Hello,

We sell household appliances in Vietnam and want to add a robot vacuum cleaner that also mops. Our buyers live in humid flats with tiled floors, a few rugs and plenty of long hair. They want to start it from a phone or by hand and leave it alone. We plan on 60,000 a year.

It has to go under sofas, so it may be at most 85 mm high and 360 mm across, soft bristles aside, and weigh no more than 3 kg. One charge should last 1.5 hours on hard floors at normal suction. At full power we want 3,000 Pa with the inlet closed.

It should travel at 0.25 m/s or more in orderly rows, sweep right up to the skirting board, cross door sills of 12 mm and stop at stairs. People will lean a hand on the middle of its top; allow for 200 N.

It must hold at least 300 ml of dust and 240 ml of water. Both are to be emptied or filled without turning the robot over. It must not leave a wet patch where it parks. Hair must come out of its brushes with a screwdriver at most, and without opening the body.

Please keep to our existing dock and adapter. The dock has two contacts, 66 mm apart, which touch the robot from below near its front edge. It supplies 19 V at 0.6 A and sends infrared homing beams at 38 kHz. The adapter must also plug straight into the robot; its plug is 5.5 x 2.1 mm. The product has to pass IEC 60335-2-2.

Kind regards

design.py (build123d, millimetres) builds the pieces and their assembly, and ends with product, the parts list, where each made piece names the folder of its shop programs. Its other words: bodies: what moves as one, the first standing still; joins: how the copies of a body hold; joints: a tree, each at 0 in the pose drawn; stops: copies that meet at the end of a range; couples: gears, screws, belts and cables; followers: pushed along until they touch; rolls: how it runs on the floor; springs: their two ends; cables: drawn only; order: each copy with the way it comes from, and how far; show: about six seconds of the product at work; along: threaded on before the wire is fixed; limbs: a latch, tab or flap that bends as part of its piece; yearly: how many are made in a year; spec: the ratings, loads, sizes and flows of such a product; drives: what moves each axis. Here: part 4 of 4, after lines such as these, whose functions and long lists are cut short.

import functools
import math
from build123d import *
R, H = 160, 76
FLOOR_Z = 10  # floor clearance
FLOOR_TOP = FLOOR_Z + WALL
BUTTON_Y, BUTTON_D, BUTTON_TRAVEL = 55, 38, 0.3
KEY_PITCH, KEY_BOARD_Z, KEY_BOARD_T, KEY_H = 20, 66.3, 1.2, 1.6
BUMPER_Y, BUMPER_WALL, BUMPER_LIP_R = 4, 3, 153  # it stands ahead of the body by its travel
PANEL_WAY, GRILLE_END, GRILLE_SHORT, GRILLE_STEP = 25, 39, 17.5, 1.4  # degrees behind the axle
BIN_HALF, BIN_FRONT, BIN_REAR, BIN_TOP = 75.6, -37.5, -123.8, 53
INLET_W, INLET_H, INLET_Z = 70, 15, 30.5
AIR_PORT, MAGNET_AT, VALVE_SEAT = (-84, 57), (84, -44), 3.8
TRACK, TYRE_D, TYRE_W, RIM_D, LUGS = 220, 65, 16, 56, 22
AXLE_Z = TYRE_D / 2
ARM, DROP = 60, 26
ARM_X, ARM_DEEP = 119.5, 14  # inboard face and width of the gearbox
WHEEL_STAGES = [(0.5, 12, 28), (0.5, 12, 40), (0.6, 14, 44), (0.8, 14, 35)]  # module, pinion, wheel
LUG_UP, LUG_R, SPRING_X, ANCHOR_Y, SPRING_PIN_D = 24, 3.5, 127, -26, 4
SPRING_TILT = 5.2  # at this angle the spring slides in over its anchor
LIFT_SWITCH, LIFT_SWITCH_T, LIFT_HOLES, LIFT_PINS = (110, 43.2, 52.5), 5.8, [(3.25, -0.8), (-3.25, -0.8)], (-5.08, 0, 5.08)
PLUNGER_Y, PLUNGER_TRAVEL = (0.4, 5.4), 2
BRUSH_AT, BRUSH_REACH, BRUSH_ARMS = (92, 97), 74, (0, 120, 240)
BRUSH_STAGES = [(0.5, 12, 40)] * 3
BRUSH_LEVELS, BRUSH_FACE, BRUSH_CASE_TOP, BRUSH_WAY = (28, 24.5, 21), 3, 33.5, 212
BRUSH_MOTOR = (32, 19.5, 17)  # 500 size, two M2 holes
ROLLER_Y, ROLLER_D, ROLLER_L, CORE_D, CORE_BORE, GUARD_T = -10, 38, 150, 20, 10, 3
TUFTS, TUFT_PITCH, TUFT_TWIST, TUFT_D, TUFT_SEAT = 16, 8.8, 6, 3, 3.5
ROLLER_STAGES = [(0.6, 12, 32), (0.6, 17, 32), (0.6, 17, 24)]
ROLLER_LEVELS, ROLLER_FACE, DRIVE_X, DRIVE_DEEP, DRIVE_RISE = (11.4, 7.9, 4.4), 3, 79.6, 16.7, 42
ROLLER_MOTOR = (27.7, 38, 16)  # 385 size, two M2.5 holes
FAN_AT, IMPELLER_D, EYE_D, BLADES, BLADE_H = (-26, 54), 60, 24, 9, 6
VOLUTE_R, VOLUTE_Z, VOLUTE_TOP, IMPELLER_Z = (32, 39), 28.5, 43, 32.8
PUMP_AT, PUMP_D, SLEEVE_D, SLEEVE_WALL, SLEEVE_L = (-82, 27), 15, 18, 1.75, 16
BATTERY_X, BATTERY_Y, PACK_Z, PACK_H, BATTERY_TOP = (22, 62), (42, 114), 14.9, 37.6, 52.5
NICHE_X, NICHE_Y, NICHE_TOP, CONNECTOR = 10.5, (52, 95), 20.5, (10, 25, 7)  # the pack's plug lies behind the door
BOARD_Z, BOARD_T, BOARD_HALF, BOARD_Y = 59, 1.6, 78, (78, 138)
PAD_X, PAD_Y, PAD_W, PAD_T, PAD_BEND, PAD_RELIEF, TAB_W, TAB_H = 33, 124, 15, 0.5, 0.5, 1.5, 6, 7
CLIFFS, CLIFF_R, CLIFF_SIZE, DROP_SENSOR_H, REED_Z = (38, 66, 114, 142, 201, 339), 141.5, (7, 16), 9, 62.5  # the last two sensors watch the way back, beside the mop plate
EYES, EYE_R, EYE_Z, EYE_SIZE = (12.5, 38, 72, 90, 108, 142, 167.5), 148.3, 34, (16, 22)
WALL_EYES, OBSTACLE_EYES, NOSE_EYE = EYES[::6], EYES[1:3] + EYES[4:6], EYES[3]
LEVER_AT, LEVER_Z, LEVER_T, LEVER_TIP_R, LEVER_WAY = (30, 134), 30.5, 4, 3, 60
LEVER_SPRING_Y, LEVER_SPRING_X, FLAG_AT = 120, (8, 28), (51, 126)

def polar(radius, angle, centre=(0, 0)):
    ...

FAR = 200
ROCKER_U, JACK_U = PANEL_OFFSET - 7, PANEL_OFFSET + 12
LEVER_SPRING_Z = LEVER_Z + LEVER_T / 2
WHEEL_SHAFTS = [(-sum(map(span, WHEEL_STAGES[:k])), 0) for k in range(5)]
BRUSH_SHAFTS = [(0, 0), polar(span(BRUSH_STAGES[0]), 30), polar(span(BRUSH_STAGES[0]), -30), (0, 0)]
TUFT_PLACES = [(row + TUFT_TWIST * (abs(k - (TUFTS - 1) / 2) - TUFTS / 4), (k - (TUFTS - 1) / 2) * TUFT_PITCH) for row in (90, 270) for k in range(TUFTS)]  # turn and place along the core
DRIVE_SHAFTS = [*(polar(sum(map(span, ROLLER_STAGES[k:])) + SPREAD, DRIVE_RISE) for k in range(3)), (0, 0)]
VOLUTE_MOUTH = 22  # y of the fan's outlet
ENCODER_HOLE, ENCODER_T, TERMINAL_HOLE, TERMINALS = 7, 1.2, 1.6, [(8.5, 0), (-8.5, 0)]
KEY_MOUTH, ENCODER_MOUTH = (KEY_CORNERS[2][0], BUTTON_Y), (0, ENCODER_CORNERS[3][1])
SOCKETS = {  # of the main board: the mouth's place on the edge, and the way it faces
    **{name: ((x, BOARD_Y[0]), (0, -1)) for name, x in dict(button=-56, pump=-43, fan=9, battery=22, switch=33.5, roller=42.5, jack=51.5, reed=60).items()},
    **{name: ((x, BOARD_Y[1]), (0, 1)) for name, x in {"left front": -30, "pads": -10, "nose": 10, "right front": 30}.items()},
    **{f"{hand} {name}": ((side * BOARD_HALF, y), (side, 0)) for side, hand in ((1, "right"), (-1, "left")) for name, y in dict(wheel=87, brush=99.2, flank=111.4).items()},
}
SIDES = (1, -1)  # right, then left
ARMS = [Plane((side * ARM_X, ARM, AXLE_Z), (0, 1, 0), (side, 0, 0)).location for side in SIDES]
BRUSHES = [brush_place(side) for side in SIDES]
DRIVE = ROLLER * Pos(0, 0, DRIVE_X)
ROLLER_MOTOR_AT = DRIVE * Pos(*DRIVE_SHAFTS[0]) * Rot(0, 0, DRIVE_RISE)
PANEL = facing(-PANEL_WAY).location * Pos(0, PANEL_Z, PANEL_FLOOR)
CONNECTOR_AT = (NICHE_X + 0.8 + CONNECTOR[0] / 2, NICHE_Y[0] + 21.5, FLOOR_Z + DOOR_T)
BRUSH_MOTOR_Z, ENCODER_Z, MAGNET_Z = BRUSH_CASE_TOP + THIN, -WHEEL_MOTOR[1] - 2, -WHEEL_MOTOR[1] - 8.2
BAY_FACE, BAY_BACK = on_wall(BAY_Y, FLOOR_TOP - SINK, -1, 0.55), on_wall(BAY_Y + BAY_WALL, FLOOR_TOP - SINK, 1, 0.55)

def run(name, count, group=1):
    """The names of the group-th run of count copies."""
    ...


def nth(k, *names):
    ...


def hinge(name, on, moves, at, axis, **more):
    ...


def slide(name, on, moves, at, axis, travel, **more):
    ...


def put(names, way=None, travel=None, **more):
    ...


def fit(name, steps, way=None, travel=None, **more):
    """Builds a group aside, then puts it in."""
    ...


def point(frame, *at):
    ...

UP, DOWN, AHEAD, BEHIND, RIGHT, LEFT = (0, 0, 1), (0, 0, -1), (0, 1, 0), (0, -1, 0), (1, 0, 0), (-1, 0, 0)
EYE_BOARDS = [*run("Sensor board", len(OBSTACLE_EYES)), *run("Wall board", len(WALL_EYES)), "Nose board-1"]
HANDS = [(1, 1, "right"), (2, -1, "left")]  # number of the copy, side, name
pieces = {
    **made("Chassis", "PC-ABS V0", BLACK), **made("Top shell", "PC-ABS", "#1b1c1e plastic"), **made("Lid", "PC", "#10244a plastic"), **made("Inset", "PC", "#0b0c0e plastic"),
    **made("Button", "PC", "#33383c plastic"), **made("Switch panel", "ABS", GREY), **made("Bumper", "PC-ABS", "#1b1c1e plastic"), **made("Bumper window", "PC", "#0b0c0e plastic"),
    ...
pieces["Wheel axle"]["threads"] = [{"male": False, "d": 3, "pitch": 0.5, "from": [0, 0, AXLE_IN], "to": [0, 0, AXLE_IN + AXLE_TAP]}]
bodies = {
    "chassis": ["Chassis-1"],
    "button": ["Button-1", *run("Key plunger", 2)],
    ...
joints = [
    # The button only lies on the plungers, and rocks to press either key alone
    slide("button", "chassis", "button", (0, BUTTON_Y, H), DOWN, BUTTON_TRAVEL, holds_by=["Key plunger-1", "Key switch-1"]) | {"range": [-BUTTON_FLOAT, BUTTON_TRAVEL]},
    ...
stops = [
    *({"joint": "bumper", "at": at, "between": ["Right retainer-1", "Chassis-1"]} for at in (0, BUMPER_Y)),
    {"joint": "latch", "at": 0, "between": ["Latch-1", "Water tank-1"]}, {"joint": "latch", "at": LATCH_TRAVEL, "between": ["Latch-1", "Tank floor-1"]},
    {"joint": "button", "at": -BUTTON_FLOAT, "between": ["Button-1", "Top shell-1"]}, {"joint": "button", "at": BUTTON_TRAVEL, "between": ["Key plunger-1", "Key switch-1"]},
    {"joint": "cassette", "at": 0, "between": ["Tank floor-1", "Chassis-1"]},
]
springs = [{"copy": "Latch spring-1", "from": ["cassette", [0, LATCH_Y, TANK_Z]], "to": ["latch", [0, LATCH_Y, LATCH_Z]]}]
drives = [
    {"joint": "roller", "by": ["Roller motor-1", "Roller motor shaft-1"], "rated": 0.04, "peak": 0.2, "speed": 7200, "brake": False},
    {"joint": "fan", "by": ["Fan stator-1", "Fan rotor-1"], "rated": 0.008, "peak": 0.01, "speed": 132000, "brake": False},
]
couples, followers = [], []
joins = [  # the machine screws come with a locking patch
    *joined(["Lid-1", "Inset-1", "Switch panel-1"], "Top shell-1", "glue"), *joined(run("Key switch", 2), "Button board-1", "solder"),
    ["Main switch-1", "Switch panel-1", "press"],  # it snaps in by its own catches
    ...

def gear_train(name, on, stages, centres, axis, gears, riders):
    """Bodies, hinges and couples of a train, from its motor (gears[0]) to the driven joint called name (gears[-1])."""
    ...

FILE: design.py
gear_train("roller", "chassis", ROLLER_STAGES, [point(DRIVE, *at, DRIVE_DEEP / 2) for at in DRIVE_SHAFTS], LEFT, ["Roller pinion-1", *run("Roller gear", 2), "Socket gear-1"], ["Roller motor shaft-1"])
wheel_steps, brush_steps, hood_steps, sweeper_steps = [], [], [], []
for k, side, hand in HANDS:
    arm, wheel, brush, lever, plunger = (f"{hand} {part}" for part in ("arm", "wheel", "brush", "lever", "lift plunger"))
    plate, hood, flag = (f"{hand.title()} {part}-1" for part in ("arm", "wheel cover", "lever"))
    out, inward, frame = (side, 0, 0), (-side, 0, 0), ARMS[k - 1]
    one = lambda name: f"{name}-{k}"

    # Suspension arm and drive wheel
    bodies[arm] = [plate, *nth(k, "Gear cover", "Wheel motor", "Encoder board", "Axle bush", "Axle tip bush"), *run("Gear cover screw", 4, k), *run("Wheel motor screw", 2, k), *run("Wheel gear pin", 3, k)]
    bodies[wheel], bodies[plunger] = nth(k, "Wheel axle", "Axle clip", "Axle gear", "Wheel hub", "Tyre", "Wheel screw"), [one("Lift plunger")]
    joints += [
        hinge(arm, "chassis", arm, (side * TRACK / 2, ARM, AXLE_Z), RIGHT, range=[0, DROP], lifted=True),
        hinge(wheel, arm, wheel, (side * TRACK / 2, 0, AXLE_Z), LEFT),
        slide(plunger, "chassis", plunger, (side * LIFT_SWITCH[0], LIFT_SWITCH[1], LIFT_SWITCH[2] + 2.9), BEHIND, PLUNGER_TRAVEL),
    ]
    stops += [{"joint": arm, "at": at, "between": [plate, hood]} for at in (0, DROP)]
    followers.append({"joint": plunger, "between": [one("Lift plunger"), plate], "toward": -1})
    springs.append({"copy": one("Wheel spring"), "from": ["chassis", [side * SPRING_X, ANCHOR_Y - SPRING_PIN_D / 2, AXLE_Z + LUG_UP]], "to": [arm, [side * SPRING_X, ARM + SPRING_PIN_D / 2, AXLE_Z + LUG_UP]]})
    gear_train(wheel, arm, WHEEL_STAGES, [point(frame, *at, ARM_DEEP / 2) for at in WHEEL_SHAFTS], LEFT, nth(k, "Wheel pinion", "First wheel gear", "Second wheel gear", "Third wheel gear", "Axle gear"), nth(k, "Wheel motor shaft", "Encoder magnet"))
    drives.append({"joint": wheel, "by": nth(k, "Wheel motor", "Wheel motor shaft"), "rated": 0.2, "peak": 0.4, "speed": 528, "brake": False})
    joins += [
        [one("Axle bush"), plate, "press"], [*nth(k, "Axle tip bush", "Gear cover"), "press"], [*nth(k, "Axle gear", "Wheel axle"), "press"], [*nth(k, "Tyre", "Wheel hub"), "overmould"],
        [*nth(k, "Wheel pinion", "Wheel motor shaft"), "press"], [*nth(k, "Encoder magnet", "Wheel motor shaft"), "glue"], [*nth(k, "Encoder board", "Wheel motor"), "solder"],
    ]
    wheel_steps += fit(f"{hand} wheel module", [
        put(plate), put([one("Axle bush"), *run("Wheel gear pin", 3, k)], out, 20),
        put(nth(k, "Wheel motor", "Wheel motor shaft"), inward, 40), put(run("Wheel motor screw", 2, k), out, 20),
        *(put(one(name), out, 30) for name in ("Wheel pinion", "First wheel gear", "Third wheel gear", "Second wheel gear")),
        *fit(f"{hand} axle", [put(one("Wheel axle")), put(one("Axle clip"), (0, 0, side), 12)], out, 30), put(one("Axle gear"), out, 30),
        *fit(f"{hand} gear cover", [put(one("Gear cover")), put(one("Axle tip bush"), inward, 20)], out, 25), put(run("Gear cover screw", 4, k), inward, 20),
        put(one("Encoder board"), inward, 15), put(one("Encoder magnet"), inward, 15),
        *fit(wheel, [put(one("Wheel hub")), put(one("Tyre"), in_place="poured")], inward, 30), put(one("Wheel screw"), inward, 20),  # the tyre is injected round its hub
    ], UP, 80)
    hood_steps += [*fit(f"{hand} wheel cover", [put(hood), put(nth(k, "Lift switch", "Lift plunger"), DOWN, 30), put(run("Lift switch screw", 2, k), DOWN, 30)], UP, 50), put(run("Wheel cover screw", 3, k), UP, 50)]
    hood_steps.append(put(one("Wheel spring"), (0, *polar(1, 180 - SPRING_TILT)), 100, turn={"at": [side * SPRING_X, ARM, AXLE_Z + LUG_UP], "axis": list(LEFT), "angle": SPRING_TILT}))

    # Side brush
    inserts = [one("Brush hub"), *run("Brush tuft", 3, k)]
    bodies[brush] = [*nth(k, "Brush shaft", "Brush spider", "Brush screw"), *inserts]
    joints.append(hinge(brush, "chassis", brush, (side * BRUSH_AT[0], BRUSH_AT[1], FLOOR_Z), (0, 0, side)))
    gear_train(brush, "chassis", BRUSH_STAGES, [point(BRUSHES[k - 1], *at, BRUSH_LEVELS[1]) for at in BRUSH_SHAFTS], (0, 0, side), [one("Brush pinion"), *run("Brush gear", 2, k), one("Brush shaft")], [one("Brush motor shaft")])
    drives.append({"joint": brush, "by": nth(k, "Brush motor", "Brush motor shaft"), "rated": 0.03, "peak": 0.12, "speed": 900, "brake": False})
    joins += [[*nth(k, "Brush pinion", "Brush motor shaft"), "press"], *([one("Brush spider"), insert, "overmould"] for insert in inserts)]
    brush_steps += [*fit(f"{hand} brush unit", [
        put(one("Brush case")), put(run("Brush gear pin", 2, k), UP, 25), put(one("Brush shaft"), UP, 30), *(put(gear, UP, 20) for gear in run("Brush gear", 2, k)[::-1]),
        *fit(f"{hand} brush motor", [put(one("Brush cover")), put(nth(k, "Brush motor", "Brush motor shaft"), UP, 20), put(run("Brush motor screw", 2, k), DOWN, 15), put(one("Brush pinion"), DOWN, 15)], UP, 20),
    ], UP, 70), put(run("Brush case screw", 3, k), UP, 50)]
    # The spider is injected round its inserts
    sweeper_steps += [put(one("Felt seal"), DOWN, 15), *fit(brush, [put(inserts), put(one("Brush spider"), in_place="poured")], DOWN, 20), put(one("Brush screw"), DOWN, 20)]

    # Bumper lever
    bodies[lever] = [flag]
    joints.append(hinge(lever, "chassis", lever, (side * LEVER_AT[0], LEVER_AT[1], LEVER_Z), (0, 0, -side), range=[0, 5.5]))
    followers.append({"joint": lever, "between": [flag, "Bumper-1"], "toward": -1})
    springs.append({"copy": one("Lever spring"), **{end: [body, [side * x, LEVER_SPRING_Y, LEVER_SPRING_Z]] for end, body, x in zip(("from", "to"), ("chassis", lever), LEVER_SPRING_X)}})

PANEL_OUT, PANEL_IN = (*polar(1, -PANEL_WAY), 0), (*polar(1, 180 - PANEL_WAY), 0)
order = [
    put("Chassis-1"), put(run("Charging pad", 2), DOWN, 15), put(run("Drop sensor", len(CLIFFS)), UP, 60), put(["Air nozzle-1", "Bin gasket-1"], BEHIND, 20), put("Duct gasket-1", AHEAD, 8),
    *brush_steps,
    *fit("roller drive", [
        put("Drive plate-1"), put(run("Roller gear pin", 2), RIGHT, 20), put(nth(1, "Drive bearing inner", "Drive bearing outer"), RIGHT, 15),
        put(nth(1, "Roller motor", "Roller motor shaft"), LEFT, 25), put(run("Roller motor screw", 2), RIGHT, 20),
        *(put(gear, RIGHT, 20) for gear in ("Socket gear-1", "Roller gear-2", "Roller gear-1", "Roller pinion-1")),
        *fit("drive cover", [put("Drive cover-1"), put("Socket gear pin-1", LEFT, 15)], RIGHT, 20), put(run("Drive cover screw", 3), LEFT, 50),
    ], UP, 80), put(run("Drive screw", 2), UP, 60), put("Reed switch-1", AHEAD, 8),
    *fit("fan unit", [
        put("Volute-1"), put(run("Grommet", 3), DOWN, 10), put(nth(1, "Fan stator", "Fan rotor"), DOWN, 20), put(run("Fan motor screw", 3), UP, 20),
        *fit("impeller", [put("Impeller-1"), put("Impeller shroud-1", UP, 10)], UP, 20),
        # Before the duct shuts it in, the impeller is run on its motor and balanced to ISO 21940 G6.3, by trimming the shroud's rim
        put("Duct-1", UP, 15), put("Duct cover-1", UP, 15),
    ], path=[[0, 1.6, 0], [0, 0, 70]]),  # it comes down clear of its gasket, and is then pushed back onto it
    put(run("Grommet spacer", 3), UP, 50), put(run("Fan screw", 3), UP, 50),
    *fit("pump", [put("Pump-1"), put("Pump sleeve-1", DOWN, 25)], UP, 60),
    *wheel_steps, *hood_steps,
    *fit("caster", [put("Caster fork-1"), put("Caster stem-1", UP, 15), put("Caster roller-1", DOWN, 20), put("Caster pin-1", RIGHT, 25), put("Caster ring-1", UP, 8)], DOWN, 45),
    put(["Right lever-1", "Left lever-1"], UP, 40), put(run("Lever washer", 2), UP, 30), put(run("Lever screw", 2), UP, 30),
    put(run("Lever spring", 2), in_place="threaded"),  # pushed onto the lever's peg, squeezed and dropped into its seat
    put(EYE_BOARDS, UP, 30),
    *fit("main board", [put("Main board-1"), put(run("Light gate", 2), DOWN, 15)], UP, 30), put(run("Board screw", 4), UP, 20),
    *fit("cassette", [
        put("Water tank-1"), put(["Filler plug-1", "Tank magnet-1"], UP, 15), put("Air valve-1", AHEAD, 10), put("Latch-1", DOWN, 60), put("Latch spring-1", DOWN, 30),
        *fit("tank floor", [put("Tank floor-1"), put(run("Drip valve", 4), UP, 15)], DOWN, 30),
        *fit("dust bin", [
            put("Dust bin-1"), put("Inlet flap-1", path=[[0, -5, 0], [0, 0, 40]]),
            *fit("filter", [put("Filter tray-1"), put("Rim seal-1", DOWN, 20), put("Rim seal-2", UP, 10), *(put(layer, UP, 20) for layer in ("Filter mesh-1", "Prefilter-1", nth(1, "Filter", "Filter seal")))], UP, 25), put("Bin lid-1", UP, 25),
        ], UP, 60),
    ], BEHIND, 135),
    *fit("top", [
        put("Top shell-1"), put("Button-1", DOWN, 70),
        *fit("button board", [put("Button board-1"), *(put(nth(k, "Key switch", "Key plunger"), UP, 10) for k in (1, 2))], DOWN, 70), put(run("Button board screw", 2), DOWN, 60),
        *fit("switch panel", [put("Switch panel-1"), put(["Main switch-1", "Charging jack-1"], PANEL_OUT, 30), put("Jack nut-1", PANEL_IN, 20)], PANEL_OUT, 35),
    ], UP, 80), put(run("Shell screw", 6), DOWN, 50), put("Lid-1", UP, 15), put("Inset-1", UP, 15),
    *fit("bumper", [put("Bumper-1"), put(["Bumper window-1", "Bumper strip-1"], AHEAD, 180)], AHEAD, 190), put(["Right retainer-1", "Left retainer-1"], DOWN, 20), put(run("Retainer screw", 4), DOWN, 20),
    put("Battery-1", DOWN, 55), put("Battery connector-1", DOWN, 20), *fit("battery door", [put("Battery door-1"), put("Battery cushion-1", UP, 10)], DOWN, 15), put(run("Door screw", 2), DOWN, 20),
    *fit("roller", [
        put("Roller core-1"), put(run("Roller blade", 2), RIGHT, ROLLER_L),
        *(put(tuft, (0, *polar(1, turn)), 15) for tuft, (turn, _) in zip(run("Roller tuft", 2 * TUFTS), TUFT_PLACES)),
        put("Drive cap-1", RIGHT, 15), put("Idle cap-1", LEFT, 15), put("Roller pin-1", LEFT, 15),
        *fit("bearing block", [put("Bearing block-1"), put(nth(1, "Idle bearing inner", "Idle bearing outer"), RIGHT, 10)], LEFT, 10),
    ], path=[[-4.5, 0, 0], [0, 0, -50]]),
    *fit("roller frame", [put("Roller frame-1"), put("Pickup lip-1", DOWN, 10)], DOWN, 25),
    *sweeper_steps,
    *fit("mop", [put("Mop plate-1"), put(run("Hook tape", 3), DOWN, 10), put("Mop cloth-1", DOWN, 10)], DOWN, 20),
]

MOUTH_Z = BOARD_Z + BOARD_T + 2.4
COLOURS = {1: ["red"], 2: ["red", "black"], 3: ["red", "yellow", "black"], 4: ["red", "black", "yellow", "white"], 5: ["white", "red", "yellow", "black", "blue"], 6: ["red", "orange", "yellow", "white", "blue", "black"]}  # by the number of cores


def lead(socket, shift, cores, d, via, ends, way, body="chassis", side=1):
    """Cores side by side, from a socket of the main board to a plug or to a list of terminals. shift places them along the mouth; side -1 mirrors a right-hand route."""
    (x, y), (u, v) = SOCKETS[socket]
    across, ends = Vector(abs(v), abs(u)), ends if isinstance(ends, list) else [ends]
    route = [Vector(side * x, y, MOUTH_Z) + across * shift, *map(Vector, via), Vector(ends[0])]
    spreads = [across]
    for heading in [*(after - before for before, after in zip(route, route[2:])), Vector(way)]:
        spreads.append((spreads[-1] - heading.normalized() * spreads[-1].dot(heading.normalized())).normalized())
    flip = lambda at: [round(value, 2) for value in (side * at.X, at.Y, at.Z)]
    wires = []
    for k in range(cores):
        start, *run_of_wire, end = (at + spread * d * (k - (cores - 1) / 2) for at, spread in zip(route, spreads))
        through = [["chassis", flip(start), [u, v, 0]], *(["chassis", flip(at)] for at in run_of_wire), [body, flip(Vector(ends[k]) if ends[1:] else end), flip(Vector(way))]]
        wires.append({"d": d, "finish": COLOURS[cores][k] + " rubber", "through": through})
    return wires


def eye_mouth(bearing):
    return (*polar(EYE_R + BOARD_T + 1.5, bearing), EYE_Z + EYE_SIZE[1])


def drop_top(bearing):
    return (*polar(CLIFF_R + 1.5, bearing), FLOOR_TOP + DROP_SENSOR_H)


# Rails: VBAT 14.4 V 8 A from the pack through the main switch and an 8 A fuse; all drives at their limits take 6.4 A, the rest 0.4 A.
#   5 V 2 A from the AP63205, which is fed through a diode each from VBAT and from the dock; 3.3 V 0.8 A from the AMS1117.
#   The controller holds the 5 V on, and drops it before the pack is flat; the dock or the main switch wakes it.
#   19 V 0.6 A from the charging pads or the jack, through a 1 A fuse into the BQ24650, which charges by itself, a cut-off pack too:
#   a tenth of the current below 12.4 V, then 0.59 A up to 16.8 V, between 0 and 45 C. The pack charges with the main switch on.
# Wheel motors: a DRV8870 each, which limits them to 0.7 A and so the wheel to 0.45 N m; the controller reads their shunts. The "wheel" leads also carry
#   the encoders, on 5 V, and the lift switches. When one of these closes, the controller halts all drives. A push of over 0.3 N m can also
#   close it, by jacking the body up: it then opens again as the torque goes, and the robot backs off.
# Side brush motors, 0.5 A each at stall: one AO3400A with a shunt, "brush" leads; the left one is wired the other way round.
# Roller motor, 3 A at stall and cut off at 2.2 A, which is 0.2 N m: an AO3400A with a shunt, "roller" leads. The 12 V motors are chopped down from VBAT.
# Fan, 1.8 A: its own driver, with speed command and tachometer, "fan" lead; a pull-down holds the command at stop while the controller is off or in reset.
# Pump, 5 V 0.1 A: an AO3400A, "pump" lead.
# Wall, obstacle and drop sensors: steady 3.3 V for the detectors, pulsed 3.3 V for the emitters, and an analogue input each, which is read
#   with the emitters on and off; "flank", "front" and "nose" leads. Bumper gates: on the main board, pulsed likewise.
# Dock receivers, 38 kHz: two on the nose board and one on each wall board, a digital input each, on the same leads.
# Keys and their lamps: "button" lead, with a loop for lifting the top. Cassette switch: "reed" lead.
# The pack's lead has plus, thermistor and minus. A loop of 80 in the board's lead lets pack and plug come right out through the battery door.
# There are no brakes and no stop button.
ENCODER_AT = (ARM_X + ENCODER_Z - ENCODER_T - 2.4, ARM, AXLE_Z + ENCODER_MOUTH[1])
BRUSH_TAGS = [point(BRUSHES[0], *tag, BRUSH_MOTOR_Z + BRUSH_MOTOR[1] + 3.5) for tag in TERMINALS]
ROLLER_TAGS = [point(ROLLER_MOTOR_AT, *tag, -ROLLER_MOTOR[1] - 3.5) for tag in TERMINALS]
SWITCH_TAGS = [point(PANEL, ROCKER_U + side * 3.5, 0, -17.1) for side in SIDES]
LIFT_TAGS = [(LIFT_SWITCH[0] + x, LIFT_SWITCH[1] - 6.5, LIFT_SWITCH[2] + 2.9) for x in LIFT_PINS[:2]]
PAD_TABS = [(side * (PAD_X - PAD_W / 2 + 2.5), PAD_Y, FLOOR_TOP + PAD_T) for side in SIDES]
PLUG_ENDS = [(CONNECTOR_AT[0], CONNECTOR_AT[1] + side * CONNECTOR[1] / 2, CONNECTOR_AT[2] + CONNECTOR[2] / 2) for side in SIDES]
cables = [
    *lead("battery", 0, 3, 1.8, [(20, 69, 63), (16.2, 56, 63), (15.8, 43, 59), (15.8, 41, 49), (15.8, 51, 45), (15.8, 66, 49), (15.8, 77, 45), (15.8, 76, 36), (15.6, 65, 34), (15.2, 56, 31), (15.2, 55, 22)], PLUG_ENDS[1], AHEAD),
    *({"d": 1.8, "finish": colour + " rubber", "through": [["chassis", [PLUG_ENDS[0][0], PLUG_ENDS[0][1], z], list(AHEAD)], ["chassis", [BATTERY_X[0] + 1, NICHE_Y[1], z], list(AHEAD)], ["chassis", [BATTERY_X[0] + 6, BATTERY_Y[1] - 3, z + 3], list(RIGHT)]]} for colour, z in zip(COLOURS[3], (13.9, 15.7, 17.5))),
    *lead("switch", 0, 2, 1.8, [(39, 63, 63), (61, 37, 66), (85, 9.5, 67), (91.5, -18, 68), (100, -29, 68), (105.5, -42.5, 62.5), (106, -56.5, 47), (109.5, -66, 35.5)], SWITCH_TAGS[::-1], PANEL_OUT),
    *lead("jack", 0, 2, 1.3, [(53, 62, 64), (68, 40, 66), (89, 12, 67), (94, -16, 68.5), (104, -27, 68.5), (112, -38, 63), (116, -46, 46), (121.5, -51, 35.5)], tuple(point(PANEL, JACK_U, 0, -13)), PANEL_OUT),
    *lead("roller", -1, 1, 1.6, [(44, 64, 57.5), (33, 39, 57), (29, 25, 50), (32, 15.5, 42)], ROLLER_TAGS[1:], RIGHT),
    *(wire | {"finish": "black rubber"} for wire in lead("roller", 1, 1, 1.6, [(46, 64, 59), (44, 42, 58.5), (33.5, 32, 55.5)], ROLLER_TAGS[:1], RIGHT)),
    *lead("reed", 0, 2, 1, [(63, 55, 61), (67, 20, 62.5), (69, -12, 60), (73, -26, 51), (80, -29.5, 49)], tuple(point(BAY_BACK, -MAGNET_AT[0], REED_Z - 7, 1.5)), UP),
    *lead("fan", 0, 4, 1.2, [(9.5, 72, 60), (11, 73, 50), (12, 73, 38), (11, 71, 27.5), (6, 62, 25.5), (1, 56, 25.5), (-4, 54.3, 26)], (FAN_AT[0] + 18, FAN_AT[1], VOLUTE_Z - 2.5), LEFT),
    *lead("pump", 0, 2, 1, [(-47, 68, 61), (-60, 56, 55), (-72, 43, 48), (-76, 37, 37)], (*polar(PUMP_D / 2, 60, PUMP_AT), FLOOR_TOP + SLEEVE_L + 2.5), (-0.5, -0.8, -0.4)),
    *lead("button", 0, 5, 0.8, [(-58, 64, 65), (-69, 46, 65), (-65, 28, 65), (-53, 30, 65.5), (-52, 48, 67.5)], (*KEY_MOUTH, KEY_BOARD_Z + KEY_BOARD_T + 1.5), RIGHT),
    *lead("nose", 0, 6, 0.8, [(8, 144.5, 63.5), (2, 150, 61.5)], eye_mouth(NOSE_EYE), DOWN),
    *lead("pads", 1, 1, 1.3, [(-5.5, 143.5, 61), (4, 144.5, 55), (15, 143, 47), (21, 138, 35), (24, 129, 24)], PAD_TABS[:1], (0, -0.3, -1)),
    *(wire | {"finish": "black rubber"} for wire in lead("pads", -1, 1, 1.3, [(-13, 143.5, 60.5), (-18, 143.5, 50), (-21, 138, 35), (-24, 129, 24)], PAD_TABS[1:], (0, -0.3, -1))),
    {"d": 4, "finish": "clear", "through": [["chassis", [*PUMP_AT, FLOOR_TOP + 39], list(UP)], ["chassis", [PUMP_AT[0], 12, 65.5]], ["chassis", point(BAY_FACE, *AIR_PORT, -9), list(BEHIND)]]},  # air hose
]
for _, side, hand in HANDS:
    for socket, shift, cores, d, via, ends, way, body in (
        ("wheel", -2, 5, 1.1, [(88, 83, 63), (89, 70, 65), (86, 60, 65), (83.5, 58, 58)], ENCODER_AT, DOWN, f"{hand} arm"),
        ("wheel", 5, 2, 1, [(92, 90, 65), (99, 72, 67), (101, 46, 68), (104.5, 33.5, 66.5), (107, 31, 60)], LIFT_TAGS, AHEAD, "chassis"),
        ("brush", 0, 2, 1.2, [(85, 99, 65), (90, 97.5, 65)], BRUSH_TAGS[::side], DOWN, "chassis"),
        ("flank", -4, 5, 0.8, [(97, 107, 67), (115, 86, 67), (128, 66, 67), (140, 44, 66), (146, 35, 62)], eye_mouth(EYES[0]), DOWN, "chassis"),
        ("flank", 4.5, 4, 0.8, [(94, 114, 63), (110, 99, 63.5), (117.5, 94, 61.5)], eye_mouth(EYES[1]), DOWN, "chassis"),
        ("flank", 0.5, 4, 0.8, [(96, 110, 62.5), (109.5, 96, 60), (112.5, 88.5, 44)], drop_top(CLIFFS[0]), DOWN, "chassis"),
        # Outside the wheel cover to the rear drop sensor
        ("flank", -8.3, 4, 0.8, [(96, 102.5, 67.5), (111.5, 83, 67.5), (124, 63.5, 67.5), (136, 42, 67), (139.8, 26, 65), (139.8, 5, 63), (139.8, -18, 60), (139.8, -32, 52), (138.5, -42, 40), (135, -49, 28)], drop_top(CLIFFS[5]), DOWN, "chassis"),
        ("front", -2, 4, 0.8, [(31, 144.5, 63), (39, 145, 63), (45.5, 144.3, 61)], eye_mouth(EYES[2]), DOWN, "chassis"),
        ("front", 2, 4, 0.8, [(36, 143, 63), (48, 141, 63), (57, 138, 60), (60, 135, 50), (59.5, 133, 36)], drop_top(CLIFFS[1]), DOWN, "chassis"),
    ):
        cables += lead(f"{hand} {socket}", shift, cores, d, via, ends, way, body, side)

FLAP_ROOT = INLET_Z + INLET_H / 2 + 3
flap = {"name": "flap", "of": "Inlet flap-1", "box": [[-FAR, 0, -1], [FAR, FLAP_ROOT, 1]], "at": [0, BIN_FRONT - 2.2, FLAP_ROOT], "axis": list(LEFT), "range": [0, 55]}
loads = [{"on": "Lid-1", "newtons": 200, "way": list(DOWN), "at": [0, 0, H]}, {"joint": "right wheel", "newton_metres": 0.45}]  # a hand leaning on it; a jammed wheel
# This is the sealed part of the air's way. From the fan's outlet the filtered air spreads through the body, and leaves over the wheel covers by the grilles.
air = {"of": "air", "bar": 0.03, "in": [0, ROLLER_Y + 16, FLOOR_Z], "out": [FAN_AT[0] - VOLUTE_R[1] + 8, VOLUTE_MOUTH + 2, IMPELLER_Z + 4], "open": {"flap": 55}, "bore": 5}

product = {
    "name": "Robot vacuum and mop",
    "yearly": 60000,
    "pieces": pieces, "bodies": bodies, "joins": joins, "joints": joints, "stops": stops, "couples": couples, "followers": followers, "springs": springs, "drives": drives,
    "rolls": {"along": list(AHEAD), "wheels": [["right wheel", "Tyre-1"], ["left wheel", "Tyre-2"], ["caster roller", "Caster roller-1"]]},
    "limbs": [flap],
    "cables": cables,
    "order": order,
    "show": [
        {"move": {"button": BUTTON_TRAVEL}, "seconds": 0.3}, {"move": {"button": 0, "flap": 50}, "light": True, "seconds": 0.3},
        {"move": {"roll": 400, "right brush": 1440, "left brush": 1440, "roller": 3600, "fan": 7200}, "seconds": 3, "steady": True},
        {"move": {"bumper": BUMPER_Y}, "seconds": 0.3}, {"move": {"bumper": 0, "roll": 370}, "seconds": 0.4},
        {"move": {"roll": 200, "right brush": 2160, "left brush": 2160, "roller": 5400, "fan": 10800}, "seconds": 1.7, "steady": True},
    ],
    # The hours are for a hard floor at normal suction, 21 W: fan 8 (at two thirds of its speed), roller 5, wheels 3.6, side brushes 1.6, electronics and pump 2.8.
    "spec": {"size": [2 * R, 2 * R + BUMPER_Y, H], "grams": 2650, "volts": 14.4, "watts": 50, "run_hours": 1.5, "flows": [air], "loads": loads},
}
